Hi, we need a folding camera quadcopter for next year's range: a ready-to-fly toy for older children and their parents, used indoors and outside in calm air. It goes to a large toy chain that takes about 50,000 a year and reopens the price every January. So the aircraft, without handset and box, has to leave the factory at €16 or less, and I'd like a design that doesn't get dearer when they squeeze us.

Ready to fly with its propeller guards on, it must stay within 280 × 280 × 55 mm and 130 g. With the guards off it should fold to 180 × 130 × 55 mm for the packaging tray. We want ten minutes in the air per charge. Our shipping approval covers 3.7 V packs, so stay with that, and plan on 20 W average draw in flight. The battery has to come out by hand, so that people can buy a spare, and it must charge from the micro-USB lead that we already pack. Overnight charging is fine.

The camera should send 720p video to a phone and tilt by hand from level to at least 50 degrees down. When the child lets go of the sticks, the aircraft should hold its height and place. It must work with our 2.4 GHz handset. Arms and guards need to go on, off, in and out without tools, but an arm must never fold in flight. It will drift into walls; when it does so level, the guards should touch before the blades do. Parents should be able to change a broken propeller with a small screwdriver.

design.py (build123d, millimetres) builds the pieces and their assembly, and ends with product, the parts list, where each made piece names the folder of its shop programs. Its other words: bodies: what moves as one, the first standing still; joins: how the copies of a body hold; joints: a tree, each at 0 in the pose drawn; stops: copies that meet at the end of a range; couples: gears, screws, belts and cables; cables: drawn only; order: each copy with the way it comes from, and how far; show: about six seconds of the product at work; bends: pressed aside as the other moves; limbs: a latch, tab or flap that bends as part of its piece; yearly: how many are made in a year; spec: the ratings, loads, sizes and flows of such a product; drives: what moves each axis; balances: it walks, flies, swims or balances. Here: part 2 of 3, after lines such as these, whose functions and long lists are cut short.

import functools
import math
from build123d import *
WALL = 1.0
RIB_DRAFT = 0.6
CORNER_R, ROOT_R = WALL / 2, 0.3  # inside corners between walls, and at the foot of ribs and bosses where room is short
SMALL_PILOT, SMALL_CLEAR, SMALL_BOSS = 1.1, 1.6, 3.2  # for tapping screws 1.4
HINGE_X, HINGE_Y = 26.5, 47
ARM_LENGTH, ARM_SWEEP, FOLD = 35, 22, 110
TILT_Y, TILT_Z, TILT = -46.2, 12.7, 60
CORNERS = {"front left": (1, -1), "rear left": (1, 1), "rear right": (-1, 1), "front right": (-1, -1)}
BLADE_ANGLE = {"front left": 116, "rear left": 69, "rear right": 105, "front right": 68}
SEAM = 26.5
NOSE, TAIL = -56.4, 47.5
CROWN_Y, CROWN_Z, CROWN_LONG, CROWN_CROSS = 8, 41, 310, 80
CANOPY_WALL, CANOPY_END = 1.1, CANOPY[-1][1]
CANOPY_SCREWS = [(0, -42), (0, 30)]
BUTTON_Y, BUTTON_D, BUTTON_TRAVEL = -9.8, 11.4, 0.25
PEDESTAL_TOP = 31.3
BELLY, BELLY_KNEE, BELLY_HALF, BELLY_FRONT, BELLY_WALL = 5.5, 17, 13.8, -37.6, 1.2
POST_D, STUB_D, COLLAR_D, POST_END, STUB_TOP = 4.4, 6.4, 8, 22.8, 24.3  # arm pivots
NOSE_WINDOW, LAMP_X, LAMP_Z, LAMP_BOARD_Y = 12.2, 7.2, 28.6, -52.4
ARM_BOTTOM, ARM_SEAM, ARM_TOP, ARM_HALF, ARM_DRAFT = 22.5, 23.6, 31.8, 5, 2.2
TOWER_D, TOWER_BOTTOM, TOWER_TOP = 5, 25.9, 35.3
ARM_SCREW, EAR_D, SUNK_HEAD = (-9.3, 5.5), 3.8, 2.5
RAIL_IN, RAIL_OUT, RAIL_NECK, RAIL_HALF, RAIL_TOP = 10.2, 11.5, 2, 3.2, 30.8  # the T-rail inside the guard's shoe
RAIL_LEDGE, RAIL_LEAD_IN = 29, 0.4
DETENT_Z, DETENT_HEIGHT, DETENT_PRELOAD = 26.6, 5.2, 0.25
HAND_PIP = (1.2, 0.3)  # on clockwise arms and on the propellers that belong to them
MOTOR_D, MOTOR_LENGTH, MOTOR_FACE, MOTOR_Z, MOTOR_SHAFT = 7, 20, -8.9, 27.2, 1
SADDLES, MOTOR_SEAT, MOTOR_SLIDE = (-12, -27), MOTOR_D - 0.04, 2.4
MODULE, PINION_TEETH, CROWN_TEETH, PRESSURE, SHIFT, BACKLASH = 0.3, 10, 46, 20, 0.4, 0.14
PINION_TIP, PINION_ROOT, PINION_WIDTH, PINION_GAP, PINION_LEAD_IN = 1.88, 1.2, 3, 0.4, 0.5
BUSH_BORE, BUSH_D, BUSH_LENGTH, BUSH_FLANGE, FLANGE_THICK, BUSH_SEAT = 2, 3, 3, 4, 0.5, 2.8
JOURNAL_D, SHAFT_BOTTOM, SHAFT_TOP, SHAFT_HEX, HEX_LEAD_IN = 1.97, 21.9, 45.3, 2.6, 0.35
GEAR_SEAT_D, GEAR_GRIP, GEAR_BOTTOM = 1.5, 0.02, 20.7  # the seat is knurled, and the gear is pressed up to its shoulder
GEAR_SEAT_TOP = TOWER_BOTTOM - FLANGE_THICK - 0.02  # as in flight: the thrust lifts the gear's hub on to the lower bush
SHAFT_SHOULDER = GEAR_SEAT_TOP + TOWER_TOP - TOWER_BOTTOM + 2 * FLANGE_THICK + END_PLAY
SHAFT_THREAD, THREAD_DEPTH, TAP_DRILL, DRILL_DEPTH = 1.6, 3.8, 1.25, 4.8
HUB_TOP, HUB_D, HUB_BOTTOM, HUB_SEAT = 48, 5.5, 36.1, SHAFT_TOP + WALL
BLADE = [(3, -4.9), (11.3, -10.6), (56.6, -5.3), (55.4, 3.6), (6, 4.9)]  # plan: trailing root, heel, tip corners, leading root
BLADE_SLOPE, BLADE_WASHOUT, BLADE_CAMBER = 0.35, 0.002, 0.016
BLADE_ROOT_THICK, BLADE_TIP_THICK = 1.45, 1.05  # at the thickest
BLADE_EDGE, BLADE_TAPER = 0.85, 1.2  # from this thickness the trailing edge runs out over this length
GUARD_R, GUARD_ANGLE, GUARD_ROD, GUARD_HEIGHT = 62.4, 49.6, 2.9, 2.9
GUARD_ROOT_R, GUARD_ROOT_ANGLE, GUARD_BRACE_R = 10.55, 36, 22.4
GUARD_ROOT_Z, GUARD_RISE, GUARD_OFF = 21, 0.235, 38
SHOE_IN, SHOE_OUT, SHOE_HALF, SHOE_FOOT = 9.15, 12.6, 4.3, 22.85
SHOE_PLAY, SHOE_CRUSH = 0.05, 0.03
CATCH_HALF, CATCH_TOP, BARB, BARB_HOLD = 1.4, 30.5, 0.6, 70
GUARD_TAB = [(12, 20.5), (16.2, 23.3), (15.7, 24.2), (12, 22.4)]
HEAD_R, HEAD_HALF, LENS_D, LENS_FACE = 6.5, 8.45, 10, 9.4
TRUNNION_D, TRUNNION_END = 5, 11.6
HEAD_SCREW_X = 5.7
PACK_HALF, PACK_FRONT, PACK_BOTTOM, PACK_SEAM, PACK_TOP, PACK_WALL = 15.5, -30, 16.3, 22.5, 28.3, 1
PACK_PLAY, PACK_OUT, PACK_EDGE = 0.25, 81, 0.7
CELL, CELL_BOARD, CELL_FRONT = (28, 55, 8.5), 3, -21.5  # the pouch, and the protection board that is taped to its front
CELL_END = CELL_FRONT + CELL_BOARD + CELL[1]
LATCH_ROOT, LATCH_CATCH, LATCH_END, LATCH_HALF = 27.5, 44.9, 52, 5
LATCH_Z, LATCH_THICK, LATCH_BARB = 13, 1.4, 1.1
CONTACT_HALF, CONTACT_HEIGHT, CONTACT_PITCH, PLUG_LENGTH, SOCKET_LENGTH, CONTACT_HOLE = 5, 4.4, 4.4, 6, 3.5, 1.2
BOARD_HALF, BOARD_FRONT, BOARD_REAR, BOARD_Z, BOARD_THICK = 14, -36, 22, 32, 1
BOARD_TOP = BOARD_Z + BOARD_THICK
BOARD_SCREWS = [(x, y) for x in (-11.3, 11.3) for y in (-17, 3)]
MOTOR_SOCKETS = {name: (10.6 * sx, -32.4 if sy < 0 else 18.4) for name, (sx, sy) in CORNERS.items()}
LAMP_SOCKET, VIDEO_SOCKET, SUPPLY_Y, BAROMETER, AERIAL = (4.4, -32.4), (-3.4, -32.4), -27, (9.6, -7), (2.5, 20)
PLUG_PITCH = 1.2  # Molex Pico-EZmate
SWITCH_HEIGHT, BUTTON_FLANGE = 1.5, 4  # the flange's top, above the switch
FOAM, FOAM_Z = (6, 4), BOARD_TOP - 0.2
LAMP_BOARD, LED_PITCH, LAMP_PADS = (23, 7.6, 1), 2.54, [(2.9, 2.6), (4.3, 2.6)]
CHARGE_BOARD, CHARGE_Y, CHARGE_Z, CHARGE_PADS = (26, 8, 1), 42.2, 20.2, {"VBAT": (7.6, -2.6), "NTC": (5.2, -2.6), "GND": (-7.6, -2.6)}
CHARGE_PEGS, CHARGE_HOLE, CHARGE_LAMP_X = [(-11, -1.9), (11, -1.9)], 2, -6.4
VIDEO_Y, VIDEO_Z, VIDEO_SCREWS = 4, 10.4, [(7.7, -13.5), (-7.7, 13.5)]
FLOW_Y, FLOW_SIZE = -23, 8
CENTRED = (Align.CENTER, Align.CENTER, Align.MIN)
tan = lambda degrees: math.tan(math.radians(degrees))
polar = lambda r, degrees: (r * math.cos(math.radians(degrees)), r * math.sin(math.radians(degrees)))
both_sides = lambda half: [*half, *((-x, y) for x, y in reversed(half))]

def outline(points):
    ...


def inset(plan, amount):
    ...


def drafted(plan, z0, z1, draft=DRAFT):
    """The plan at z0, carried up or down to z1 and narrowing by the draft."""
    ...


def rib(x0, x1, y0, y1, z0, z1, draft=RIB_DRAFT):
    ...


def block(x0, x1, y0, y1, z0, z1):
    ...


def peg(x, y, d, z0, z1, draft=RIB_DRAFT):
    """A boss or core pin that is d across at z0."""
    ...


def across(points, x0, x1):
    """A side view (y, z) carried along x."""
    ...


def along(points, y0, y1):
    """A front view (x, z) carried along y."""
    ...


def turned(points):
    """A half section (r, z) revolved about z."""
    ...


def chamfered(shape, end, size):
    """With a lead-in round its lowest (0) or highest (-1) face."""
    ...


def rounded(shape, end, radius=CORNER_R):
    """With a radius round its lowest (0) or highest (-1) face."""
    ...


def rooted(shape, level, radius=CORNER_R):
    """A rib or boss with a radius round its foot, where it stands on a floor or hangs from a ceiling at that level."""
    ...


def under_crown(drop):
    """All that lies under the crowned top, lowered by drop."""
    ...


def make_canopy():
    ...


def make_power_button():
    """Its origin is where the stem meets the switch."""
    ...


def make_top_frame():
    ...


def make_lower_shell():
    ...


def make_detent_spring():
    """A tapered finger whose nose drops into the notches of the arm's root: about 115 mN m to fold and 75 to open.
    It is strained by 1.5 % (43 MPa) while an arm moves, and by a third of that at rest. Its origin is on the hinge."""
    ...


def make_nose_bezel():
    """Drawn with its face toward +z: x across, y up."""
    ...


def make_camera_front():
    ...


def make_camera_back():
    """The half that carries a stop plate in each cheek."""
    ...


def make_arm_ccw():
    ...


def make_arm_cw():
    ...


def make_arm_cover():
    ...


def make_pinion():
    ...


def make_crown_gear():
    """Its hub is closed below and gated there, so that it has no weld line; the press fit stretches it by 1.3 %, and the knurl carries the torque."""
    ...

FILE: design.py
def make_rotor_shaft():
    """A knurled seat for the gear, the journal, and a hexagon that drives the propeller."""
    seat, point = GEAR_SEAT_D / 2, TAP_DRILL / 2 / tan(59)
    with BuildPart() as shaft:
        add(turned([(0, SHAFT_BOTTOM), (seat - 0.2, SHAFT_BOTTOM), (seat, SHAFT_BOTTOM + 0.35), (seat, GEAR_SEAT_TOP), (JOURNAL_D / 2, GEAR_SEAT_TOP),
                    (JOURNAL_D / 2, SHAFT_SHOULDER), (0, SHAFT_SHOULDER)]))
        with BuildSketch(Plane.XY.offset(SHAFT_SHOULDER)):
            RegularPolygon(SHAFT_HEX / 2, 6, major_radius=False)
        extrude(amount=SHAFT_TOP - SHAFT_SHOULDER)
        corner = SHAFT_HEX / math.sqrt(3)
        add(turned([(corner - HEX_LEAD_IN, SHAFT_TOP), (corner + 1, SHAFT_TOP), (corner + 1, SHAFT_TOP - HEX_LEAD_IN - 1)]), mode=Mode.SUBTRACT)
        add(turned([(0, SHAFT_TOP), (SHAFT_THREAD / 2, SHAFT_TOP), (SHAFT_THREAD / 2, SHAFT_TOP - THREAD_DEPTH), (TAP_DRILL / 2, SHAFT_TOP - THREAD_DEPTH),
                    (TAP_DRILL / 2, SHAFT_TOP - DRILL_DEPTH), (0, SHAFT_TOP - DRILL_DEPTH - point)]), mode=Mode.SUBTRACT)
    return shaft.part


# ---------------------------------------------------------------- propeller and guard
def blade_thickness(x):
    return BLADE_TIP_THICK + (BLADE_ROOT_THICK - BLADE_TIP_THICK) * math.exp(-((x / 30) ** 2))


def blade_height(x, y):
    """The twisted and cambered middle surface of both blades."""
    slope = math.tanh(x / 4.5) * (BLADE_SLOPE - BLADE_WASHOUT * abs(x))
    return HUB_TOP + slope * y - BLADE_CAMBER * y * y - blade_thickness(x) / 2


def blade_section(x):
    """The aerofoil at x: a round nose, thickest at a third of the chord, and a tapered trailing edge. Toward the hub it turns into an even lens."""
    if x < 0:
        top, tail, bottom, nose = blade_section(-x)
        return [[Vector(x, -p.Y, p.Z) for p in reversed(edge)] for edge in (top, nose, bottom, tail)]
    root, heel, tip_tail, tip_nose, root_nose = BLADE
    line = lambda a, b: a[1] + (b[1] - a[1]) * (x - a[0]) / (b[0] - a[0])
    bend = root[0] + 2  # up to here the trailing edge is blended into the other blade's nose
    tail = line(heel, tip_tail) if x >= heel[0] else line(root, heel) if x >= bend else root[1] + (heel[1] - root[1]) / (heel[0] - root[0]) * (bend - root[0]) * (x / bend) ** 2.5
    nose, form, thick = min(line(root_nose, tip_nose), root_nose[1]), math.tanh(x / 6), blade_thickness(x)
    lens = (0.6, 0.9, 1, 0.9, 0.6)  # shares of the thickness at five stations from nose to tail
    foil = (0.74, 1, 0.97, (1 + BLADE_EDGE / thick) / 2, BLADE_EDGE / thick)
    halves = [thick * (a + (b - a) * form) / 2 for a, b in zip(lens, foil)]
    run_out = halves[-1] + (BLADE_TAPER - halves[-1]) * form
    ys = [nose - halves[0] + k / 4 * (tail + run_out - nose + halves[0]) for k in range(5)]
    at = lambda y, lift: Vector(x, y, blade_height(x, y) + lift)
    top, bottom = [at(y, h) for y, h in zip(ys, halves)], [at(y, -h) for y, h in zip(ys, halves)][::-1]
    cap = lambda y, h, out, full: [at(y, h), at(y + out * 4 / 3, full * h), at(y + out * 4 / 3, -full * h), at(y, -h)]
    return top, cap(ys[-1], halves[-1], -run_out, 0.85 - 0.35 * form), bottom, cap(ys[0], -halves[0], halves[0], 0.85)


def blade_loft(stations):
    wire = lambda top, tail, bottom, nose: Wire([Edge.make_spline(top), Edge.make_bezier(*tail), Edge.make_spline(bottom), Edge.make_bezier(*nose)])
    return Solid.make_loft([wire(*blade_section(x)) for x in stations])


def blade_tip():
    """What the raked tip, with its two round corners, takes off a blade."""
    _, heel, tail, nose, root = BLADE
    with BuildSketch() as plan:
        Polygon((heel[0], heel[1] - 0.2), (tail[0], tail[1] - 0.2), (nose[0], nose[1] + 0.2), (root[0], root[1] + 0.2), align=None)
        for radius, k in ((1.4, 0), (3.4, -1)):
            fillet(plan.vertices().filter_by_position(Axis.X, nose[0] - 0.01, tail[0] + 0.01).sort_by_distance((tail, nose)[k])[0], radius)
    return block(nose[0] - 5, tail[0] + 5, -15, 15, HUB_BOTTOM, HUB_TOP + 5) - drafted(plan.sketch, HUB_BOTTOM, HUB_TOP + 5, 0)


@functools.cache
def make_propeller_ccw():
    r, heel, tip, socket = HUB_D / 2, BLADE[1][0], BLADE[2][0], SHAFT_HEX / 2 + 0.04
    with BuildPart() as propeller:
        add(blade_loft([heel * k / 7 for k in range(-7, 8)]))
        blade = blade_loft([heel + (tip + 1 - heel) * k / 9 for k in range(10)]) - blade_tip()
        add([blade, blade.rotate(Axis.Z, 180)])
        add(turned([(0, HUB_BOTTOM), (r - 0.5, HUB_BOTTOM), (r - 0.2, HUB_BOTTOM + 0.9), (r, HUB_TOP - 0.9), (0, HUB_TOP - 0.9)]))
        add(peg(0, 0, 3.6, HUB_SEAT, HUB_TOP + 2, 0), mode=Mode.SUBTRACT)
        add(peg(0, 0, SHAFT_THREAD + 0.2, HUB_BOTTOM, HUB_TOP, 0), mode=Mode.SUBTRACT)
        with BuildSketch(Plane.XY.offset(HUB_BOTTOM)):
            RegularPolygon(socket, 6, major_radius=False)
        extrude(amount=SHAFT_TOP - HUB_BOTTOM, mode=Mode.SUBTRACT)
        add(peg(0, 0, 2 * (socket + HEX_LEAD_IN), HUB_BOTTOM, HUB_BOTTOM + 1, 30), mode=Mode.SUBTRACT)
    return propeller.part


def make_propeller_cw():
    with BuildPart() as propeller:
        add(make_propeller_ccw())
        mirror(about=Plane.XZ, mode=Mode.REPLACE)
        for x in (-HUB_D, HUB_D):  # a pip on each blade, for balance
            add(peg(x, 0, HAND_PIP[0] + 0.4, blade_height(x, 0), blade_height(x, 0) + blade_thickness(x) / 2 + HAND_PIP[1], 12))
    return propeller.part


def guard_level(r):
    return GUARD_ROOT_Z + (r - GUARD_ROOT_R) * GUARD_RISE


def guard_cone(above, below, outer=GUARD_R + 5):
    """The flat cone on which the guard's rods lie."""
    return turned([(4, guard_level(4) + above), (outer, guard_level(outer) + above), (outer, guard_level(outer) - below), (4, guard_level(4) - below)]).rotate(Axis.Z, 180)


def guard_plan():
    half = GUARD_ROD / 2
    with BuildSketch() as middle:
        with BuildLine():
            root = [polar(GUARD_ROOT_R, s * GUARD_ROOT_ANGLE) for s in (-1, 0, 1)]
            hoop = [polar(GUARD_R + 0.6 * abs(s), s * (GUARD_ANGLE + 0.6)) for s in (-1, 0, 1)]
            ThreePointArc(*root), ThreePointArc(*hoop), Line(root[0], hoop[0]), Line(root[2], hoop[2])
        make_face()
    with BuildSketch() as brace:
        Circle(GUARD_BRACE_R + half)
        Circle(GUARD_BRACE_R - half, mode=Mode.SUBTRACT)
    with BuildSketch() as plan:
        add(inset(middle.sketch, -half))
        fillet(plan.vertices().group_by(Axis.X)[0], 1.3)
        fillet([v for v in plan.vertices() if abs(v.Y) > GUARD_R / 2], 3.9)
        with BuildSketch(mode=Mode.SUBTRACT) as fields:
            add(inset(middle.sketch, half))
            add(brace.sketch, mode=Mode.SUBTRACT)
            fillet(fields.vertices(), 1.1)
    return plan.sketch


def make_guard():
    seat, play = ARM_SEAM - 0.02, SHOE_PLAY
    with BuildPart() as guard:
        add(guard_cone(GUARD_HEIGHT / 2, GUARD_HEIGHT / 2))
        add(drafted(guard_plan(), 10, 45, 0), mode=Mode.INTERSECT)
        fillet([e for e in guard.edges() if e.bounding_box().size.Z < GUARD_HEIGHT - 0.2 or e.length > 4], 0.8)
        # Root block with the thumb tab that pushes the guard off
        add(block(SHOE_IN, SHOE_OUT, -SHOE_HALF, SHOE_HALF, GUARD_ROOT_Z - 1.6, SHOE_FOOT))
        add(along(GUARD_TAB, -1.3, 1.3))
        # Shoe: two channels that slide up the arm's rail, with flared mouths and crush ribs, and between them a catch that springs over its ledge.
        post = rib(SHOE_IN, SHOE_OUT, CATCH_HALF + 0.9, SHOE_HALF, SHOE_FOOT, RAIL_TOP) + rib(SHOE_IN, RAIL_IN + 0.1, RAIL_NECK + play, SHOE_HALF, SHOE_FOOT, RAIL_TOP)
        room = outline([(0, 0), (RAIL_OUT + play, 0), (RAIL_OUT + play, RAIL_HALF + play), (RAIL_IN - play, RAIL_HALF + play), (RAIL_IN - play, RAIL_NECK + play), (0, RAIL_NECK + play)])
        post -= drafted(room, seat, RAIL_TOP, 0)
        sunk = 0.4 - SHOE_CRUSH
        for x, y in ((RAIL_IN - sunk, (RAIL_NECK + RAIL_HALF) / 2), ((RAIL_IN + RAIL_OUT) / 2, RAIL_HALF + sunk)):
            post += peg(x, y, 0.8, seat, RAIL_TOP - 0.7, 0)
        post -= drafted(inset(room, -RAIL_LEAD_IN), RAIL_TOP, RAIL_TOP - 0.8, 32)
        add([post, post.mirror(Plane.XZ)])
        back, nose = RAIL_OUT + play, RAIL_OUT - BARB
        under = lambda x: RAIL_LEDGE + (RAIL_OUT - x) / tan(BARB_HOLD)
        catch = [(back, SHOE_FOOT), (SHOE_OUT, SHOE_FOOT), (SHOE_OUT - 0.1, CATCH_TOP), (back + 0.1, CATCH_TOP), (nose, under(nose) + 0.2), (nose, under(nose)), (back, under(back))]
        add(along(catch, -CATCH_HALF, CATCH_HALF) & rib(SHOE_IN, SHOE_OUT + 1, -CATCH_HALF, CATCH_HALF, SHOE_FOOT, CATCH_TOP))
    return guard.part


# ---------------------------------------------------------------- battery
def pack_plan(wall=0.0, front=PACK_FRONT):
    with BuildSketch() as plan:
        with Locations((0, (front + TAIL) / 2)):
            RectangleRounded(2 * (PACK_HALF - wall), TAIL - front - 2 * wall, 1.5)
    return plan.sketch


def pack_ports(z):
    """Notches at the seam for the plug, the micro-USB socket and the charging lamp."""
    return [block(-CONTACT_HALF, CONTACT_HALF, PACK_FRONT - 1, PACK_FRONT + 1.5, PACK_SEAM, PACK_SEAM + math.copysign(CONTACT_HEIGHT / 2, z)),
            block(-4.2, 4.2, TAIL - 1.5, TAIL + 1, PACK_SEAM, PACK_SEAM + math.copysign(1.7, z)),
            block(CHARGE_LAMP_X - 0.6, CHARGE_LAMP_X + 0.6, TAIL - 1.5, TAIL + 1, PACK_SEAM, PACK_SEAM + math.copysign(0.6, z))]


def cell_wall(root, half):
    """One half of the wall between the cell and the charging board."""
    return rib(-half, half, CELL_END + 0.4, CELL_END + 1.45, root, PACK_SEAM)


def tray_skin():
    return chamfered(drafted(pack_plan(), PACK_SEAM, PACK_BOTTOM, ARM_DRAFT), 0, PACK_EDGE)


def latch_gap():
    """The room between the tray's floor and its latch; it widens toward the tail."""
    top, opens = LATCH_Z + LATCH_THICK, (TAIL - LATCH_ROOT) * tan(RIB_DRAFT)
    side = [(LATCH_ROOT, top), (LATCH_END + 20, top - (LATCH_END + 20 - LATCH_ROOT) * tan(RIB_DRAFT)), (LATCH_END + 20, PACK_BOTTOM), (TAIL - 1, PACK_BOTTOM), (LATCH_ROOT, PACK_BOTTOM - opens)]
    gap = across(side, -LATCH_HALF - 0.1, LATCH_HALF + 0.1)
    return gap.fillet(CORNER_R, gap.edges().filter_by(Axis.X).sort_by(Axis.Y)[:2])


def battery_latch():
    """A tongue under the closed floor, with a square barb and a ridge for the thumb; pinching it against the tail's top frees the battery with about 2 N."""
    tip, ramp = LATCH_Z - LATCH_BARB, 2.4
    side = [(LATCH_ROOT - 1.4, PACK_BOTTOM), (LATCH_ROOT - 1.2, LATCH_Z), (LATCH_CATCH - 0.5 - ramp, LATCH_Z), (LATCH_CATCH - 0.5, tip), (LATCH_CATCH, tip), (LATCH_CATCH, LATCH_Z),
            (LATCH_END - 1.6, LATCH_Z), (LATCH_END - 1.2, tip), (LATCH_END - 0.2, tip), (LATCH_END, LATCH_Z), (LATCH_END, PACK_BOTTOM)]
    gusset = [(LATCH_ROOT - 8, PACK_BOTTOM), (LATCH_ROOT - 1.2, LATCH_Z), (LATCH_ROOT - 1.2, PACK_BOTTOM)]
    with BuildPart() as latch:
        add(across(side, -LATCH_HALF, LATCH_HALF))
        add(rooted(across([*side[:2], (LATCH_ROOT, LATCH_Z), (LATCH_ROOT, PACK_BOTTOM)], -LATCH_HALF, LATCH_HALF), PACK_BOTTOM))
        add([across(gusset, s * LATCH_HALF, s * (LATCH_HALF - WALL)) for s in (-1, 1)])
        add(rib(-LATCH_HALF, LATCH_HALF, 0, LATCH_END + 1, PACK_BOTTOM, tip), mode=Mode.INTERSECT)
        add(latch_gap(), mode=Mode.SUBTRACT)
    return latch.part


def make_battery_tray():
    floor, inner = PACK_BOTTOM + PACK_WALL, PACK_HALF - PACK_WALL
    with BuildPart() as tray:
        add(tray_skin())
        # Two rooms, for the cell and for the charging board, with a wall between them
        hollow = drafted(pack_plan(PACK_WALL + 0.02), PACK_SEAM, floor, ARM_DRAFT)
        for room in (hollow - cell_wall(floor, PACK_HALF)).solids():
            add(room.fillet(CORNER_R, [e for e in room.edges() if e.center().Z < floor + 0.1 or abs(e.center().Y - CELL_END) < 2 and e.center().Z < PACK_SEAM - 0.1]), mode=Mode.SUBTRACT)
        add(pack_ports(-1), mode=Mode.SUBTRACT)
        add(battery_latch())
        add([block(x - 0.7, x + 0.7, CHARGE_Y - 3, CHARGE_Y + 3, PACK_BOTTOM, floor) for x in (-7.6, 7.6)], mode=Mode.SUBTRACT)  # air for the charger
        add(rooted(rib(-CONTACT_HALF - 0.5, CONTACT_HALF + 0.5, PACK_FRONT + 4.5, PACK_FRONT + 5.5, floor, PACK_SEAM - CONTACT_HEIGHT / 2), floor))  # under the plug
        for x, y in CHARGE_PEGS:  # under the charging board; the pegs keep the USB plug from pushing it into the cell
            add([rooted(stand, floor, ROOT_R) & tray_skin() for stand in (rib(x - 0.55, x + 0.55, CHARGE_Y + y, TAIL - 0.6, floor, CHARGE_Z), peg(x, CHARGE_Y + y, 2.8, floor, CHARGE_Z))])
            add(peg(x, CHARGE_Y + y, CHARGE_HOLE - 0.2, CHARGE_Z, CHARGE_Z + 1.4, 2))
        for s in (-1, 1):
            add(Pos(s * (CONTACT_HALF + 0.7), PACK_FRONT) * rooted(rib(-0.6, 0.6, 2.15, 6, floor, PACK_SEAM + 1), floor))  # behind the plug's flange
            for y in (PACK_FRONT + 3.8, CHARGE_Y):  # tongues that centre the lid
                add(Pos(s * (inner - 0.3), y) * (rib(-0.75, 0.75, -1.5, 1.5, floor, PACK_SEAM) + Pos(-s * 0.23, 0) * rib(-0.45, 0.45, -1.4, 1.4, PACK_SEAM, PACK_SEAM + 1.2, 3)))
    return tray.part


def tail_grip(wall):
    """The fingernail's notch in the tail."""
    return rib(-2.8 - wall, 2.8 + wall, CANOPY_END - 3, CANOPY_END + 4.8 + wall, CROWN_Z, CROWN_Z - 4.2 - wall, 3)


def lid_skin():
    with BuildPart() as skin:
        add(chamfered(drafted(pack_plan(), PACK_SEAM, PACK_TOP, ARM_DRAFT), -1, PACK_EDGE))
        add(drafted(pack_plan(front=CANOPY_END + 0.2), PACK_SEAM, CROWN_Z, ARM_DRAFT) & under_crown(0))
        add(rooted(drafted(pack_plan(front=CANOPY_END + 0.2), PACK_SEAM, PACK_TOP + 2, ARM_DRAFT), PACK_TOP) & block(1.8 - PACK_HALF, PACK_HALF - 1.8, 0, CHARGE_Y, PACK_TOP, CROWN_Z))
        add(tail_grip(0), mode=Mode.SUBTRACT)
    return skin.part


def make_battery_lid():
    """Its raised end is the aircraft's tail. It is closed over the cell, which has 1.4 to swell."""
    ceiling = PACK_TOP - PACK_WALL
    with BuildPart() as lid:
        add(lid_skin())
        add(rounded(drafted(pack_plan(PACK_WALL + 0.02), PACK_SEAM, ceiling, ARM_DRAFT), -1), mode=Mode.SUBTRACT)
        hollow = rounded(drafted(pack_plan(PACK_WALL + 0.02, CANOPY_END + 0.2), PACK_SEAM, CROWN_Z, ARM_DRAFT) & under_crown(WALL), -1)
        add(hollow - tail_grip(WALL), mode=Mode.SUBTRACT)
        add(pack_ports(1), mode=Mode.SUBTRACT)
        # The charging leads pass the ends of the wall, and the charger's warm air leaves by the tail's notch
        add(rooted(cell_wall(ceiling, PACK_HALF - PACK_WALL - 2.2), ceiling))
        add(block(-2, 2, CHARGE_Y - 0.6, CHARGE_Y + 0.6, PACK_TOP, CROWN_Z), mode=Mode.SUBTRACT)
    return lid.part


# ---------------------------------------------------------------- boards
def make_flight_board():
    with BuildPart() as board:
        with BuildSketch():
            with Locations((0, (BOARD_FRONT + BOARD_REAR) / 2)):
                RectangleRounded(2 * BOARD_HALF, BOARD_REAR - BOARD_FRONT, 1.5)
            with Locations(*BOARD_SCREWS):
                Circle(SMALL_CLEAR / 2, mode=Mode.SUBTRACT)
            with Locations((0, SUPPLY_Y)), GridLocations(CONTACT_PITCH, 1, 2, 1):
                Circle(CONTACT_HOLE / 2, mode=Mode.SUBTRACT)
        extrude(amount=BOARD_THICK)
    return board.part


def make_lamp_board():
    with BuildPart() as board:
        with BuildSketch():
            RectangleRounded(*LAMP_BOARD[:2], 1)
            Circle(SMALL_CLEAR / 2, mode=Mode.SUBTRACT)
            with GridLocations(2 * LAMP_X, 1, 2, 1), GridLocations(LED_PITCH, 1, 2, 1):
                Circle(0.45, mode=Mode.SUBTRACT)
        extrude(amount=LAMP_BOARD[2])
    return board.part


def make_charging_board():
    with BuildPart() as board:
        with BuildSketch():
            RectangleRounded(*CHARGE_BOARD[:2], 1)
            with Locations(*CHARGE_PEGS):
                Circle(CHARGE_HOLE / 2, mode=Mode.SUBTRACT)
        extrude(amount=CHARGE_BOARD[2])
    return board.part


# ---------------------------------------------------------------- bought parts
def cross_recess(top, size):
    return [rib(-w, w, -l, l, top, top - 0.35 * size, 12) for w, l in ((size / 2, size / 8), (size / 8, size / 2))]


def make_tapping_screw(d, length):
    head, high = 1.9 * d, 0.83 * d
    with BuildPart() as screw:
        add(turned([(0, -length), (0.1 * d, -length), (d / 2, 0.8 * d - length), (d / 2, 0), (head / 2, 0), (head / 2, 0.55 * high), (0.35 * head, high), (0, high)]))
        add(cross_recess(high, 1.1 * d), mode=Mode.SUBTRACT)
    return screw.part


def make_cover_screw():
    """Countersunk tapping screw KA 1.4 x 5; the head's face is at z = 0."""
    with BuildPart() as screw:
        add(turned([(0, -5), (0.15, -5), (0.7, -3.9), (0.7, 0.65 - SUNK_HEAD / 2), (SUNK_HEAD / 2, -0.05), (SUNK_HEAD / 2, 0), (0, 0)]))
        add(cross_recess(0, 1.3), mode=Mode.SUBTRACT)
    return screw.part


def make_propeller_screw():
    """ISO 7045 M1.6 x 4."""
    with BuildPart() as screw:
        add(turned([(0, -4), (0.6, -4), (0.8, -3.8), (0.8, 0), (1.6, 0), (1.6, 0.6), (1, 1.3), (0, 1.3)]))
        add(cross_recess(1.3, 1.6), mode=Mode.SUBTRACT)
    return screw.part


def make_bush():
    """The flange stands on z = 0."""
    bore, r = BUSH_BORE / 2, BUSH_D / 2
    with BuildPart() as bush:
        add(turned([(bore, FLANGE_THICK), (BUSH_FLANGE / 2, FLANGE_THICK), (BUSH_FLANGE / 2, 0), (r, 0), (r, FLANGE_THICK - BUSH_LENGTH + 0.15),
                    (r - 0.15, FLANGE_THICK - BUSH_LENGTH), (bore, FLANGE_THICK - BUSH_LENGTH)]))
    return bush.part


def make_motor():
    """Coreless motor 0720: its front face is at z = 0."""
    r = MOTOR_D / 2
    with BuildPart() as can:
        add(turned([(0, -MOTOR_LENGTH), (r, -MOTOR_LENGTH), (r, -0.3), (r - 0.3, 0), (0.52, 0), (0.52, -2), (2.9, -2), (2.9, -16), (0.52, -16), (0.52, -18), (0, -18)]))
    return can.part


def make_motor_rotor():
    """The shaft is ordered with a straight knurl, 1.08 across, under the pinion; it is drawn plain"""
    r, end = MOTOR_SHAFT / 2, PINION_GAP + PINION_WIDTH
    with BuildPart() as rotor:
        add(turned([(0, -17.9), (r, -17.9), (r, -15.9), (2.7, -15.9), (2.7, -2.1), (r, -2.1), (r, end - 0.15), (r - 0.15, end), (0, end)]))
    return rotor.part


def make_friction_ring():
    with BuildPart() as ring:
        Torus(TRUNNION_D / 2 + 0.5, 0.5)
    return ring.part


def make_headlight():
    with BuildPart() as lamp:
        Cylinder(1.9, 1, align=CENTRED)
        Cylinder(1.5, 5.16, align=CENTRED)
        fillet(lamp.edges().sort_by(Axis.Z)[-1], 1.45)
        with GridLocations(LED_PITCH, 1, 2, 1):
            Box(0.5, 0.5, 4, align=(Align.CENTER, Align.CENTER, Align.MAX))
    return lamp.part


def make_front_camera():
    """Module with an M7 lens holder; its board lies at z = 0."""
    with BuildPart() as camera:
        add(turned([(0, 0), (3.6, 0), (3.52, LENS_FACE - 1.3), (3.1, LENS_FACE - 1.3), (3.1, LENS_FACE - 0.6), (1.8, LENS_FACE - 0.25), (0, LENS_FACE - 0.1)]))
        add(block(-3.1, 3.1, -3.6, 3.6, -1.2, 0))
    return camera.part


def make_flow_camera():
    with BuildPart() as camera:
        Box(FLOW_SIZE, FLOW_SIZE, 4, align=CENTRED)
        Cylinder(2.4, 0.8, align=(Align.CENTER, Align.CENTER, Align.MAX))
    return camera.part


def make_video_module():
    with BuildPart() as module:
        with BuildSketch():
            RectangleRounded(19.5, 32, 1)
            with Locations(*VIDEO_SCREWS):
                Circle(SMALL_CLEAR / 2, mode=Mode.SUBTRACT)
        extrude(amount=0.8)
        add(block(-8, 8, -8.5, 10.5, 0.8, 2.8))  # shield can
        add([block(-5, 0, -15.5, -12, 0.8, 1.8), block(0.6, 5.6, -15.5, -12, 0.8, 1.8), block(-9.2, -6.2, -15.5, -12, 0.8, 2.2)])  # sockets
    return module.part


def socket_width(pins):
    return PLUG_PITCH * pins + 1.8


def make_socket(pins):
    """Pico-EZmate header; the leads leave toward -y."""
    w = socket_width(pins) / 2
    with BuildPart() as socket:
        add(block(-w, w, -2.2, 2.2, 0, 1.4))
        add([block(0.6 - w, w - 0.6, -1.7, 1.7, 0.3, 1.4), block(0.8 - w, w - 0.8, -2.2, 0, 0.3, 1.4)], mode=Mode.SUBTRACT)
    return socket.part


def make_plug(pins):
    w = socket_width(pins) / 2
    with BuildPart() as plug:
        add([block(0.58 - w, w - 0.58, -1.7, 1.7, 0.3, 1.6), block(0.8 - w, w - 0.8, -2.2, 0, 0.3, 1.6)])
    return plug.part


def make_power_switch():
    with BuildPart() as switch:
        Box(5.1, 5.1, 0.8, align=CENTRED)
        add(peg(0, 0, 2.06, 0.2, 0.8, 0), mode=Mode.SUBTRACT)
    return switch.part


def make_switch_plunger():
    with BuildPart() as plunger:
        add(peg(0, 0, 2, 0.2 + BUTTON_TRAVEL, SWITCH_HEIGHT, 0))
    return plunger.part


def make_cell():
    """The pouch's front is at y = 0."""
    with BuildPart() as cell:
        Box(*CELL, align=(Align.CENTER, Align.MIN, Align.MIN))
        fillet(cell.edges().filter_by(Axis.Y), 1.5)
        add(block(1.5 - CELL[0] / 2, CELL[0] / 2 - 1.5, -CELL_BOARD, 0, 0.8, CELL[2] - 0.8))
    return cell.part


def make_battery_plug():
    """Two female contacts; the mating face is at y = 0."""
    half = CONTACT_HEIGHT / 2
    with BuildPart() as plug:
        add([block(-CONTACT_HALF, CONTACT_HALF, 0, PLUG_LENGTH, -half, half), block(-CONTACT_HALF - 1, CONTACT_HALF + 1, 1.1, 2.1, -half, half)])
        add([block(x - 0.3, x + 0.3, 0, 4.5, -1.2, 1.2) for x in (-CONTACT_PITCH / 2, CONTACT_PITCH / 2)], mode=Mode.SUBTRACT)
    return plug.part


def make_battery_socket():
    """It hangs under the flight board on two solder pins, and reaches through the deck with two pointed blades."""
    half, board, pins = CONTACT_HEIGHT / 2, BOARD_Z - PACK_SEAM, SUPPLY_Y - PACK_FRONT
    with BuildPart() as socket:
        add(chamfered(block(-CONTACT_HALF, CONTACT_HALF, -SOCKET_LENGTH, 0, -half, board), 0, 0.5))
        add(block(-CONTACT_HALF, CONTACT_HALF, 0, pins + 2, board - 2, board))
        for x in (-CONTACT_PITCH / 2, CONTACT_PITCH / 2):
            add(Pos(x, 0) * drafted(outline(both_sides([(0.3, 0), (0.3, 3.2), (0.03, 4)])), -1.1, 1.1, 0))
            add(peg(x, pins, CONTACT_HOLE - 0.2, board, board + BOARD_THICK + 1, 0))
    return socket.part


def make_barometer_foam():
    """An open-cell block that keeps draught and light off the barometer. Its adhesive is on top, on the canopy; its dry face lies on the sensor."""
    with BuildPart() as foam:
        with BuildSketch():
            RectangleRounded(FOAM[0], FOAM[0], 1)
        extrude(amount=FOAM[1])
    return foam.part


# ---------------------------------------------------------------- places
def heading(corner):
    sx, sy = CORNERS[corner]
    return math.degrees(math.atan2(sy * tan(ARM_SWEEP), sx))


def hinge_at(corner, z=SEAM):
    sx, sy = CORNERS[corner]
    return (sx * HINGE_X, sy * HINGE_Y, z)


def arm_at(corner):
    return Pos(hinge_at(corner, 0)) * Rot(0, 0, heading(corner)) * Pos(ARM_LENGTH, 0, 0)


def rotor_at(corner):
    return arm_at(corner) * Rot(0, 0, BLADE_ANGLE[corner] - heading(corner))


def motor_at(corner):
    """Its z points along the motor's shaft, and its x straight down."""
    return arm_at(corner) * Pos(MOTOR_FACE, 0, MOTOR_Z) * Rot(0, 90, 0)


def detent_at(corner):
    sx, sy = CORNERS[corner]
    return Pos(hinge_at(corner, DETENT_Z + DETENT_HEIGHT / 2)) * Rot(180 * (sy < 0), 180 * (sx < 0), 0)


def socket_at(x, y):
    return Pos(x, y, BOARD_TOP) * Rot(0, 0, 180 * (y > 0))


point = lambda place, *xyz: [round(v, 3) for v in (place * Pos(*xyz)).position]
way = lambda place, *xyz: [round(v, 5) for v in (place * Pos(*xyz)).position - place.position]
UPSIDE_DOWN = Rot(180, 0, 0)
FORWARD = Rot(90, 0, 0)  # turns z toward the nose and y upward
HEAD = Pos(0, TILT_Y, TILT_Z) * FORWARD
LAMPS = Pos(0, LAMP_BOARD_Y + LAMP_BOARD[2], LAMP_Z) * FORWARD
CLOCKWISE = [c for c, (sx, sy) in CORNERS.items() if sx * sy < 0]
ANTICLOCKWISE = [c for c in CORNERS if c not in CLOCKWISE]

if __name__ == "__main__":
    arm_cw, arm_ccw, cover, guard, detent, ring = make_arm_cw(), make_arm_ccw(), make_arm_cover(), make_guard(), make_detent_spring(), make_friction_ring()
    motor, motor_rotor, pinion, gear, shaft, bush = make_motor(), make_motor_rotor(), make_pinion(), make_crown_gear(), make_rotor_shaft(), make_bush()
    small_screw, large_screw, cover_screw, propeller_screw = make_tapping_screw(1.4, 4), make_tapping_screw(1.7, 5), make_cover_screw(), make_propeller_screw()
    cw, ccw, lamp, socket, plug = make_propeller_cw(), make_propeller_ccw(), make_headlight(), make_socket(2), make_plug(2)
    assembly = Compound(children=[
        Pos() * make_top_frame(),  # Top frame-1
        Pos() * make_lower_shell(),  # Lower shell-1
        Pos() * make_canopy(),  # Canopy-1
        Pos(0, BUTTON_Y, BOARD_TOP + SWITCH_HEIGHT) * make_power_button(),  # Power button-1
        FORWARD * make_nose_bezel(),  # Nose bezel-1
        LAMPS * make_lamp_board(),  # Lamp board-1

        *[LAMPS * Pos(x, 0, LAMP_BOARD[2]) * lamp for x in (-LAMP_X, LAMP_X)],  # Headlight
        LAMPS * UPSIDE_DOWN * small_screw,  # Lamp screw-1
        HEAD * make_camera_front(),  # Camera front-1
        HEAD * make_camera_back(),  # Camera back-1
        HEAD * make_front_camera(),  # Front camera-1
        *[HEAD * Pos(x, 0, -WALL) * UPSIDE_DOWN * small_screw for x in (-HEAD_SCREW_X, HEAD_SCREW_X)],  # Camera screw
        *[HEAD * Pos(s * (HEAD_HALF + 0.4), 0, 0) * Rot(0, 90, 0) * ring for s in (1, -1)],  # Friction ring
        Pos(0, 0, BOARD_Z) * make_flight_board(),  # Flight board-1
        *[Pos(x, y, BOARD_TOP) * small_screw for x, y in BOARD_SCREWS],  # Board screw
        *[socket_at(*xy) * socket for xy in MOTOR_SOCKETS.values()],  # Lead socket
        *[socket_at(*xy) * plug for xy in MOTOR_SOCKETS.values()],  # Lead plug
        socket_at(*LAMP_SOCKET) * make_socket(3),  # Lamp socket-1
        socket_at(*LAMP_SOCKET) * make_plug(3),  # Lamp plug-1
        socket_at(*VIDEO_SOCKET) * make_socket(4),  # Video socket-1
        socket_at(*VIDEO_SOCKET) * make_plug(4),  # Video plug-1
        Pos(0, BUTTON_Y, BOARD_TOP) * make_power_switch(),  # Power switch-1
        Pos(0, BUTTON_Y, BOARD_TOP) * make_switch_plunger(),  # Switch plunger-1
        Pos(*BAROMETER, FOAM_Z) * make_barometer_foam(),  # Barometer foam-1
        Pos(0, VIDEO_Y, VIDEO_Z) * make_video_module(),  # Video module-1
        *[Pos(x, VIDEO_Y + y, VIDEO_Z + 0.8) * small_screw for x, y in VIDEO_SCREWS],  # Module screw
        Pos(0, FLOW_Y, BELLY + BELLY_WALL) * make_flow_camera(),  # Flow camera-1
        Pos(0, PACK_FRONT, PACK_SEAM) * make_battery_socket(),  # Battery socket-1
        Pos() * make_battery_tray(),  # Battery tray-1
        Pos() * make_battery_lid(),  # Battery lid-1
        Pos(0, CELL_FRONT + CELL_BOARD, PACK_BOTTOM + PACK_WALL) * make_cell(),  # Cell-1
        Pos(0, PACK_FRONT, PACK_SEAM) * make_battery_plug(),  # Battery plug-1
        Pos(0, CHARGE_Y, CHARGE_Z) * make_charging_board(),  # Charging board-1
        *[Pos(x, y, PEDESTAL_TOP - WALL) * UPSIDE_DOWN * large_screw for x, y in CANOPY_SCREWS],  # Canopy screw
        *[Pos(hinge_at(c, POST_END - 1.1)) * UPSIDE_DOWN * large_screw for c in CORNERS],  # Pivot screw
        *[detent_at(c) * detent for c in CORNERS],  # Detent spring
        *[arm_at(c) * arm_cw for c in CLOCKWISE],  # Arm CW
        *[arm_at(c) * arm_ccw for c in ANTICLOCKWISE],  # Arm CCW
        *[arm_at(c) * cover for c in CORNERS],  # Arm cover
        *[arm_at(c) * Pos(ARM_SCREW[0], s * ARM_SCREW[1], ARM_BOTTOM) * UPSIDE_DOWN * cover_screw for c in CORNERS for s in (-1, 1)],  # Cover screw
        *[arm_at(c) * seat * bush for c in CORNERS for seat in (Pos(0, 0, TOWER_TOP), Pos(0, 0, TOWER_BOTTOM) * UPSIDE_DOWN)],  # Bush
        *[motor_at(c) * motor for c in CORNERS],  # Motor
        *[motor_at(c) * motor_rotor for c in CORNERS],  # Motor rotor
        *[motor_at(c) * Pos(0, 0, PINION_GAP) * pinion for c in CORNERS],  # Pinion
        *[arm_at(c) * gear for c in CORNERS],  # Crown gear
        *[rotor_at(c) * shaft for c in CORNERS],  # Rotor shaft
        *[rotor_at(c) * cw for c in CLOCKWISE],  # Propeller CW
        *[rotor_at(c) * ccw for c in ANTICLOCKWISE],  # Propeller CCW
        *[rotor_at(c) * Pos(0, 0, HUB_SEAT) * propeller_screw for c in CORNERS],  # Propeller screw, thread lock
        *[arm_at(c) * guard for c in CORNERS],  # Guard
    ])


# ---------------------------------------------------------------- the product
BLACK = "#1e1d1d plastic"
made = lambda folder, material, finish, **more: {"folder": folder, "material": material, "finish": finish, **more}
bought = lambda name, material, finish, grams: {"bought": name, "material": material, "finish": finish, "grams": grams}
MOTOR = "coreless brushed DC motor 0720, 3.7 V 5 W, 52000 rpm, knurled shaft, in CW and CCW pairs"
SWITCH = "tactile push switch 5.1 x 5.1 x 1.5, 12 V 50 mA"
pieces = {
    "Top frame": made("top_frame", "ABS", "#2a2928 plastic"),
    "Lower shell": made("lower_shell", "ABS", BLACK),
    "Canopy": made("canopy", "ABS", "#4a4745 plastic"),
    "Power button": made("power_button", "ABS", "#4a4745 plastic"),
    "Nose bezel": made("nose_bezel", "ABS", BLACK),
    "Camera front": made("camera_front", "ABS", BLACK),
    "Camera back": made("camera_back", "ABS", BLACK),
    "Arm CW": made("arm_cw", "ABS", BLACK),
    "Arm CCW": made("arm_ccw", "ABS", BLACK),
    "Arm cover": made("arm_cover", "ABS", BLACK),
    "Detent spring": made("detent_spring", "acetal (POM)", BLACK, flexible=True),
    "Pinion": made("pinion", "PA6", "white plastic"),
    "Crown gear": made("crown_gear", "acetal (POM)", "white plastic"),
    "Rotor shaft": made("rotor_shaft", "stainless steel 304", "stainless steel",
                        threads=[{"male": False, "d": SHAFT_THREAD, "pitch": 0.35, "from": [0, 0, SHAFT_TOP], "to": [0, 0, SHAFT_TOP - THREAD_DEPTH]}]),
    "Propeller CW": made("propeller_cw", "PP", "#5e5753 plastic"),
    "Propeller CCW": made("propeller_ccw", "PP", "#5e5753 plastic"),
    "Guard": made("guard", "PP", "#45403d plastic"),
    "Battery tray": made("battery_tray", "ABS", BLACK),
    "Battery lid": made("battery_lid", "ABS", "#3a3837 plastic"),
    "Barometer foam": made("barometer_foam", "foam", "black foam"),
    "Flight board": made("flight_board", "FR4", "FR4"),
    "Lamp board": made("lamp_board", "FR4", "FR4"),
    "Charging board": made("charging_board", "FR4", "FR4"),
    "Motor": bought(MOTOR, "steel", "nickel", 2.7),
    "Motor rotor": bought(MOTOR, "steel", "steel", 0.7),
    "Bush": bought("oiled sintered bronze flanged bush 2 x 3 x 3", "sintered bronze", "bronze", 0.1),
    "Friction ring": {"bought": "ORING 5x1", "material": "rubber NBR", "finish": "black rubber"},  # squeezed 16 %, with silicone grease
    "Headlight": {"bought": "LED 3", "finish": "white plastic"},
    "Front camera": bought("camera module 1280 x 720, 2.8 V 0.2 W, with lens and flat cable", "glass", "#27508c plastic", 0.7),
    "Flow camera": bought("optical-flow camera module, 2.8 V 0.1 W, with flat cable", "plastic", "black plastic", 0.5),
    "Video module": bought("WiFi video circuit board 2.4 GHz, 3.7 V 0.9 W, with a 2.8 V regulator and two camera connectors", "FR4", "steel", 2.8),
    "Lead socket": bought("board socket Pico-EZmate 2-pole, 3 A", "PA6", "black plastic", 0.04),
    "Lead plug": bought("keyed plug Pico-EZmate 2-pole, 3 A", "PA6", "white plastic", 0.03),
    "Lamp socket": bought("board socket Pico-EZmate 3-pole, 2 A", "PA6", "black plastic", 0.05),
    "Lamp plug": bought("keyed plug Pico-EZmate 3-pole, 2 A", "PA6", "white plastic", 0.04),
    "Video socket": bought("board socket Pico-EZmate 4-pole, 2 A", "PA6", "black plastic", 0.06),
    "Video plug": bought("keyed plug Pico-EZmate 4-pole, 2 A", "PA6", "white plastic", 0.05),
    "Power switch": bought(SWITCH, "steel", "steel", 0.08),
    "Switch plunger": bought(SWITCH, "brass", "brass", 0.02),
    "Cell": bought("lithium polymer cell 852855, 3.7 V 1.1 Ah 20 C, with protection board and thermistor", "aluminium", "aluminium", 24),
    "Battery plug": bought("battery connector, female, 2-pole 12 A", "PA6", "red plastic", 0.5),
    "Battery socket": bought("board-mounted battery connector, blades, 2-pole 12 A", "PA6", "red plastic", 0.9),
    "Propeller screw, thread lock": {"bought": "ISO7045 M1.6x4", "finish": "blackened steel"},
    **{f"{name} screw": {"bought": "TAPPING 1.4x4"} for name in ("Lamp", "Camera", "Board", "Module")},
    "Cover screw": {**bought("countersunk tapping screw for plastics KA 1.4 x 5", "steel", "blackened steel", 0.05),
                    "threads": [{"male": True, "d": 1.4, "pitch": -0.5, "from": [0, 0, -0.6], "to": [0, 0, -5]}]},
    **{f"{name} screw": {"bought": "TAPPING 1.7x5"} for name in ("Canopy", "Pivot")},
}

copies = lambda name, *numbers: [f"{name}-{n}" for n in numbers]
put = lambda names, start, travel: {"put": [names] if isinstance(names, str) else names, "from": start, "travel": travel}
UP, DOWN, AHEAD, ASTERN = [0, 0, 1], [0, 0, -1], [0, -1, 0], [0, 1, 0]
RATIO = CROWN_TEETH / PINION_TEETH
CATCH_BEND, LATCH_BEND = 9, 4.6
SPIN = {c: sx * sy for c, (sx, sy) in CORNERS.items()}  # 1: anticlockwise from above
HAND = {**{c: f"CW-{k + 1}" for k, c in enumerate(CLOCKWISE)}, **{c: f"CCW-{k + 1}" for k, c in enumerate(ANTICLOCKWISE)}}
PROPELLER, ARM = ({c: f"{piece} {HAND[c]}" for c in CORNERS} for piece in ("Propeller", "Arm"))
blades_to = lambda corner, angle: SPIN[corner] * (angle - BLADE_ANGLE[corner]) % 180

bodies = {
    "frame": ["Top frame-1"],
    "camera": ["Camera front-1", "Camera back-1", "Front camera-1", *copies("Friction ring", 1, 2), *copies("Camera screw", 1, 2)],
    "button": ["Power button-1", "Switch plunger-1"],  # the button only stands on the plunger, and can lift 0.4 off it
    "battery": ["Battery tray-1", "Battery lid-1", "Cell-1", "Battery plug-1", "Charging board-1"],
}
joints = [
    {"name": "camera tilt", "type": "hinge", "on": "frame", "moves": "camera", "at": [0, TILT_Y, TILT_Z], "axis": [1, 0, 0], "range": [0, TILT],
     "holds_by": ["Friction ring-1", "Lower shell-1"]},
    {"name": "button", "type": "slide", "on": "frame", "moves": "button", "at": [0, BUTTON_Y, BOARD_TOP], "axis": DOWN, "range": [0, BUTTON_TRAVEL],
     "holds_by": ["Switch plunger-1", "Power switch-1"]},
    {"name": "battery", "type": "slide", "on": "frame", "moves": "battery", "at": [0, 0, PACK_SEAM], "axis": ASTERN, "range": [0, PACK_OUT], "comes_out": True,
     "after": {"battery latch": LATCH_BEND}, "holds_by": ["Battery tray-1", "Lower shell-1"]},
]
limbs = [{"name": "battery latch", "of": "Battery tray-1", "box": [[-LATCH_HALF - 0.5, LATCH_ROOT + 0.5, LATCH_Z - LATCH_BARB - 0.5], [LATCH_HALF + 0.5, LATCH_END + 0.5, LATCH_Z + LATCH_THICK + 0.5]],
          "at": [0, LATCH_ROOT + 0.5, LATCH_Z + LATCH_THICK / 2], "axis": [1, 0, 0], "range": [0, LATCH_BEND]}]
stops = [{"joint": "camera tilt", "at": at, "between": ["Camera back-1", "Lower shell-1"]} for at in (0, TILT)]
stops += [{"joint": "button", "at": BUTTON_TRAVEL, "between": ["Switch plunger-1", "Power switch-1"]}]  # its upper stop is inside the switch
stops += [{"joint": "battery", "at": 0, "between": ["Battery plug-1", "Battery socket-1"]}]
joins = [
    *[[lamp, "Lamp board-1", "solder"] for lamp in copies("Headlight", 1, 2)],
    *[[part, "Flight board-1", "solder"] for part in [*copies("Lead socket", 1, 2, 3, 4), "Lamp socket-1", "Video socket-1", "Power switch-1", "Battery socket-1"]],
    *[[f"Lead plug-{n}", f"Lead socket-{n}", "press"] for n in range(1, 5)], *[[f"{name} plug-1", f"{name} socket-1", "press"] for name in ("Lamp", "Video")],
    ["Power button-1", "Switch plunger-1", "rests"],
    ["Barometer foam-1", "Canopy-1", "glue"], ["Flow camera-1", "Lower shell-1", "glue"], ["Front camera-1", "Camera front-1", "glue"],
    ["Battery lid-1", "Battery tray-1", "glue"], ["Charging board-1", "Battery tray-1", "glue"],
    ["Cell-1", "Battery tray-1", "glue"],  # with double-sided tape
]
couples, drives, bends, arm_groups = [], [], [], []
for n, c in enumerate(CORNERS, 1):
    outward, bushes, screws = way(arm_at(c), 1, 0, 0), copies("Bush", 2 * n - 1, 2 * n), copies("Cover screw", 2 * n - 1, 2 * n)
    bodies[f"{c} arm"] = [ARM[c], f"Arm cover-{n}", f"Motor-{n}", *bushes, *screws]
    bodies[f"{c} rotor"] = [f"Rotor shaft-{n}", f"Crown gear-{n}", PROPELLER[c], f"Propeller screw, thread lock-{n}"]
    bodies[f"{c} motor"] = [f"Motor rotor-{n}", f"Pinion-{n}"]
    bodies[f"{c} guard"] = [f"Guard-{n}"]
    clear = {f"{other} rotor": blades_to(other, 90 if CORNERS[other][1] == CORNERS[c][1] else 0) for other in CORNERS if other != c}
    joints += [
        {"name": f"{c} fold", "type": "hinge", "on": "frame", "moves": f"{c} arm", "at": hinge_at(c), "axis": [0, 0, -SPIN[c]], "range": [0, FOLD], "lifted": True,
         "after": {f"{c} guard catch": CATCH_BEND, f"{c} guard": GUARD_OFF, **clear}, "holds_by": [f"Detent spring-{n}", ARM[c]]},
        {"name": f"{c} rotor", "type": "hinge", "on": f"{c} arm", "moves": f"{c} rotor", "at": point(arm_at(c), 0, 0, ARM_TOP), "axis": [0, 0, SPIN[c]]},
        {"name": f"{c} motor", "type": "hinge", "on": f"{c} arm", "moves": f"{c} motor", "at": point(motor_at(c), 0, 0, 0), "axis": outward},
        {"name": f"{c} guard", "type": "slide", "on": f"{c} arm", "moves": f"{c} guard", "at": point(arm_at(c), RAIL_IN, 0, RAIL_TOP), "axis": DOWN, "range": [0, GUARD_OFF],
         "comes_out": True, "lifted": True, "after": {f"{c} guard catch": CATCH_BEND}, "holds_by": [f"Guard-{n}", ARM[c]]},
    ]
    # The catch is bent by the push or pull on the guard itself, over its ramps
    limbs.append({"name": f"{c} guard catch", "of": f"Guard-{n}", "box": [[RAIL_IN, -CATCH_HALF - 0.3, SHOE_FOOT + 0.1], [SHOE_OUT + 0.5, CATCH_HALF + 0.3, CATCH_TOP + 0.5]],
                  "at": point(arm_at(c), (RAIL_OUT + SHOE_OUT) / 2, 0, SHOE_FOOT + 0.1), "axis": way(arm_at(c), 0, 1, 0), "range": [0, CATCH_BEND]})
    stops += [{"joint": f"{c} fold", "at": at, "between": [ARM[c], "Lower shell-1"]} for at in (0, FOLD)]
    stops.append({"joint": f"{c} guard", "at": 0, "between": [f"Guard-{n}", ARM[c]]})
    joins += [*[[bush, ARM[c], "press"] for bush in bushes], [f"Pinion-{n}", f"Motor rotor-{n}", "press"], [f"Crown gear-{n}", f"Rotor shaft-{n}", "press"],
              [f"Motor-{n}", ARM[c], "press"], [f"Detent spring-{n}", "Top frame-1", "press"]]
    couples.append({"follows": f"{c} motor", "drive": f"{c} rotor", "ratio": -RATIO * SPIN[c], "between": [f"Pinion-{n}", f"Crown gear-{n}"]})
    # 0.75 and 1.4 mN m at the motor, through 4.6 : 1 at 87 %; the rotor hovers at about 6,800 rpm and reaches 9,000 on a full cell
    drives.append({"joint": f"{c} rotor", "by": [f"Motor-{n}", f"Motor rotor-{n}"], "rated": 0.003, "peak": 0.0056, "speed": 54000})
    bends.append([f"Detent spring-{n}", ARM[c]])
    arm_groups += [
        {"group": f"{c} motor", "steps": [{"put": [f"Motor-{n}", f"Motor rotor-{n}"]}, put(f"Pinion-{n}", outward, 6)]},
        {"group": f"{c} arm", "steps": [{"put": [ARM[c]]}, put(bushes[0], UP, 5), put(bushes[1], DOWN, 8), put(f"Rotor shaft-{n}", UP, 18), put(f"Crown gear-{n}", DOWN, 8),
                                        {"put": [f"@{c} motor"], "path": [way(arm_at(c), -MOTOR_SLIDE, 0, 0), [0, 0, -14]]}, put(f"Arm cover-{n}", DOWN, 8), put(screws, DOWN, 8)]},
    ]

order = [
    *arm_groups,
    {"group": "flight board", "steps": [{"put": ["Flight board-1"]}, put([*copies("Lead socket", 1, 2, 3, 4), "Lamp socket-1", "Video socket-1"], UP, 5),
                                        put(["Power switch-1", "Switch plunger-1"], UP, 5), put("Battery socket-1", DOWN, 5)]},
    # The canopy lies on its back in a nest with the button in its hole, and the frame is laid on it
    {"group": "canopy", "steps": [{"put": ["Canopy-1"]}, put("Barometer foam-1", DOWN, 6), put("Power button-1", DOWN, 8)]},
    {"group": "lamps", "steps": [{"put": ["Lamp board-1"]}, put(copies("Headlight", 1, 2), AHEAD, 6)]},
    {"group": "nose", "steps": [{"put": ["Nose bezel-1"]}, put("@lamps", ASTERN, 10), put("Lamp screw-1", ASTERN, 8)]},
    {"group": "camera", "steps": [{"put": ["Camera front-1"]}, put("Front camera-1", ASTERN, 12), put("Camera back-1", ASTERN, 10),
                                  put(copies("Camera screw", 1, 2), ASTERN, 12), put("Friction ring-1", [1, 0, 0], 6), put("Friction ring-2", [-1, 0, 0], 6)]},
    {"group": "lower shell", "steps": [{"put": ["Lower shell-1"]}, put("Flow camera-1", UP, 25), put("Video module-1", UP, 20), put(copies("Module screw", 1, 2), UP, 22),
                                       put("@camera", UP, 24)]},
    # Plug and charging board are soldered to the cell's leads on the bench, and the three are laid in together
    {"group": "battery", "steps": [{"put": ["Battery tray-1"]}, put(["Cell-1", "Battery plug-1", "Charging board-1"], UP, 10), put("Battery lid-1", UP, 8)]},
    {"put": ["Top frame-1"]},
    put("@flight board", UP, 22), put(copies("Board screw", 1, 2, 3, 4), UP, 12),
    # The frame now lies on its back. Each detent presses its arm on the post with 4 N, which holds it there until the shell is on
    put(copies("Detent spring", 1, 2, 3, 4), DOWN, 18),
    *[put(f"@{c} arm", DOWN, 22) for c in CORNERS],
    put("@nose", DOWN, 16),
    put([*copies("Lead plug", 1, 2, 3, 4), "Lamp plug-1", "Video plug-1"], UP, 8),
    put("@canopy", UP, 14), put(copies("Canopy screw", 1, 2), DOWN, 24),
    # The video cable is plugged into its module and pressed behind its peg; its slack folds into the nose, ahead of the battery
    put("@lower shell", DOWN, 24), put(copies("Pivot screw", 1, 2, 3, 4), DOWN, 12),
    # The propellers with pips go on the arms with a pip
    put(list(PROPELLER.values()), UP, 12), put(copies("Propeller screw, thread lock", 1, 2, 3, 4), UP, 10),
    put(copies("Guard", 1, 2, 3, 4), DOWN, 12),
    put("@battery", ASTERN, PACK_OUT),
]


def lead(d, colour, *stations):
    """A cable through stations of (body, point), heading at each from the one before to the one after."""
    spots = [Vector(*xyz) for _, xyz in stations]
    heads = [(spots[min(k + 1, len(spots) - 1)] - spots[max(k - 1, 0)]).normalized() for k in range(len(spots))]
    return {"d": d, "finish": f"{colour} plastic", "through": [[body, [round(v, 2) for v in p], [round(v, 3) for v in h]] for (body, _), p, h in zip(stations, spots, heads)]}


on = lambda body, *spots: [(body, spot) for spot in spots]


def motor_lead(corner, pole, colour):
    """From the motor's end cap past the pivot post, out of the root's window, under the detent and up to its plug; pole is -1 or 1.
    The rear leads stay outside the frame's wall beside the battery, and turn inward above the deck."""
    (sx, sy), z, (x, y) = CORNERS[corner], 25.5 + 0.4 * pole, MOTOR_SOCKETS[corner]
    in_arm = [point(arm_at(corner), u, -SPIN[corner] * v, z) for u, v in ((MOTOR_FACE - MOTOR_LENGTH, 1.6), (-32, 2.3), (-ARM_LENGTH, 2.8))]
    if sy > 0:
        way_in = [(20.2, 41.5, z), (17.9, 39.2, z), (17.65, 36.4, z), (17.65, 33.6 + 0.45 * pole, 27.2 + 0.1 * pole), (17.4, 33.1 + 0.45 * pole, 29.9), (15.2, 32.3 + 0.45 * pole, 31.4),
                  (12.2 - 0.5 * pole, 28.6, 32.6), (x * sx + 0.6 * pole, 24.4, 33.8)]
    else:
        way_in = [(19.6, 41.3, z), (14.8, 40.8, z + 0.5), (12 + 0.5 * pole, 40.2, 29), (10.8 + 0.6 * pole, 38.2, 33)]
    plug = (x + 0.6 * pole * sx, y + 2.2 * sy, BOARD_TOP + 1)
    return lead(0.6, colour, *on(f"{corner} arm", *in_arm), *on("frame", *[(sx * a, sy * b, h) for a, b, h in way_in], plug))


def charging_lead(pad, x, z, colour):
    """From the protection board along an upper corner of the case, at x and z, and past the wall to its pad."""
    (pad_x, pad_y), s = CHARGE_PADS[pad], math.copysign(1, x)
    run = [(x, y, z) for y in (CELL_FRONT + 6, CELL_FRONT + 9, CELL_END - 3, CELL_END)]
    return lead(0.6, colour, *on("battery", (x - 2 * s, CELL_FRONT + 1, PACK_BOTTOM + PACK_WALL + CELL[2] - 0.8), (x - 0.6 * s, CELL_FRONT + 3, z), *run, (x - 0.8 * s, CELL_END + 2.4, z - 0.3),
                                 (pad_x + 1.5 * s, CHARGE_Y + pad_y, z - 1.6), (pad_x, CHARGE_Y + pad_y, CHARGE_Z + CHARGE_BOARD[2])))
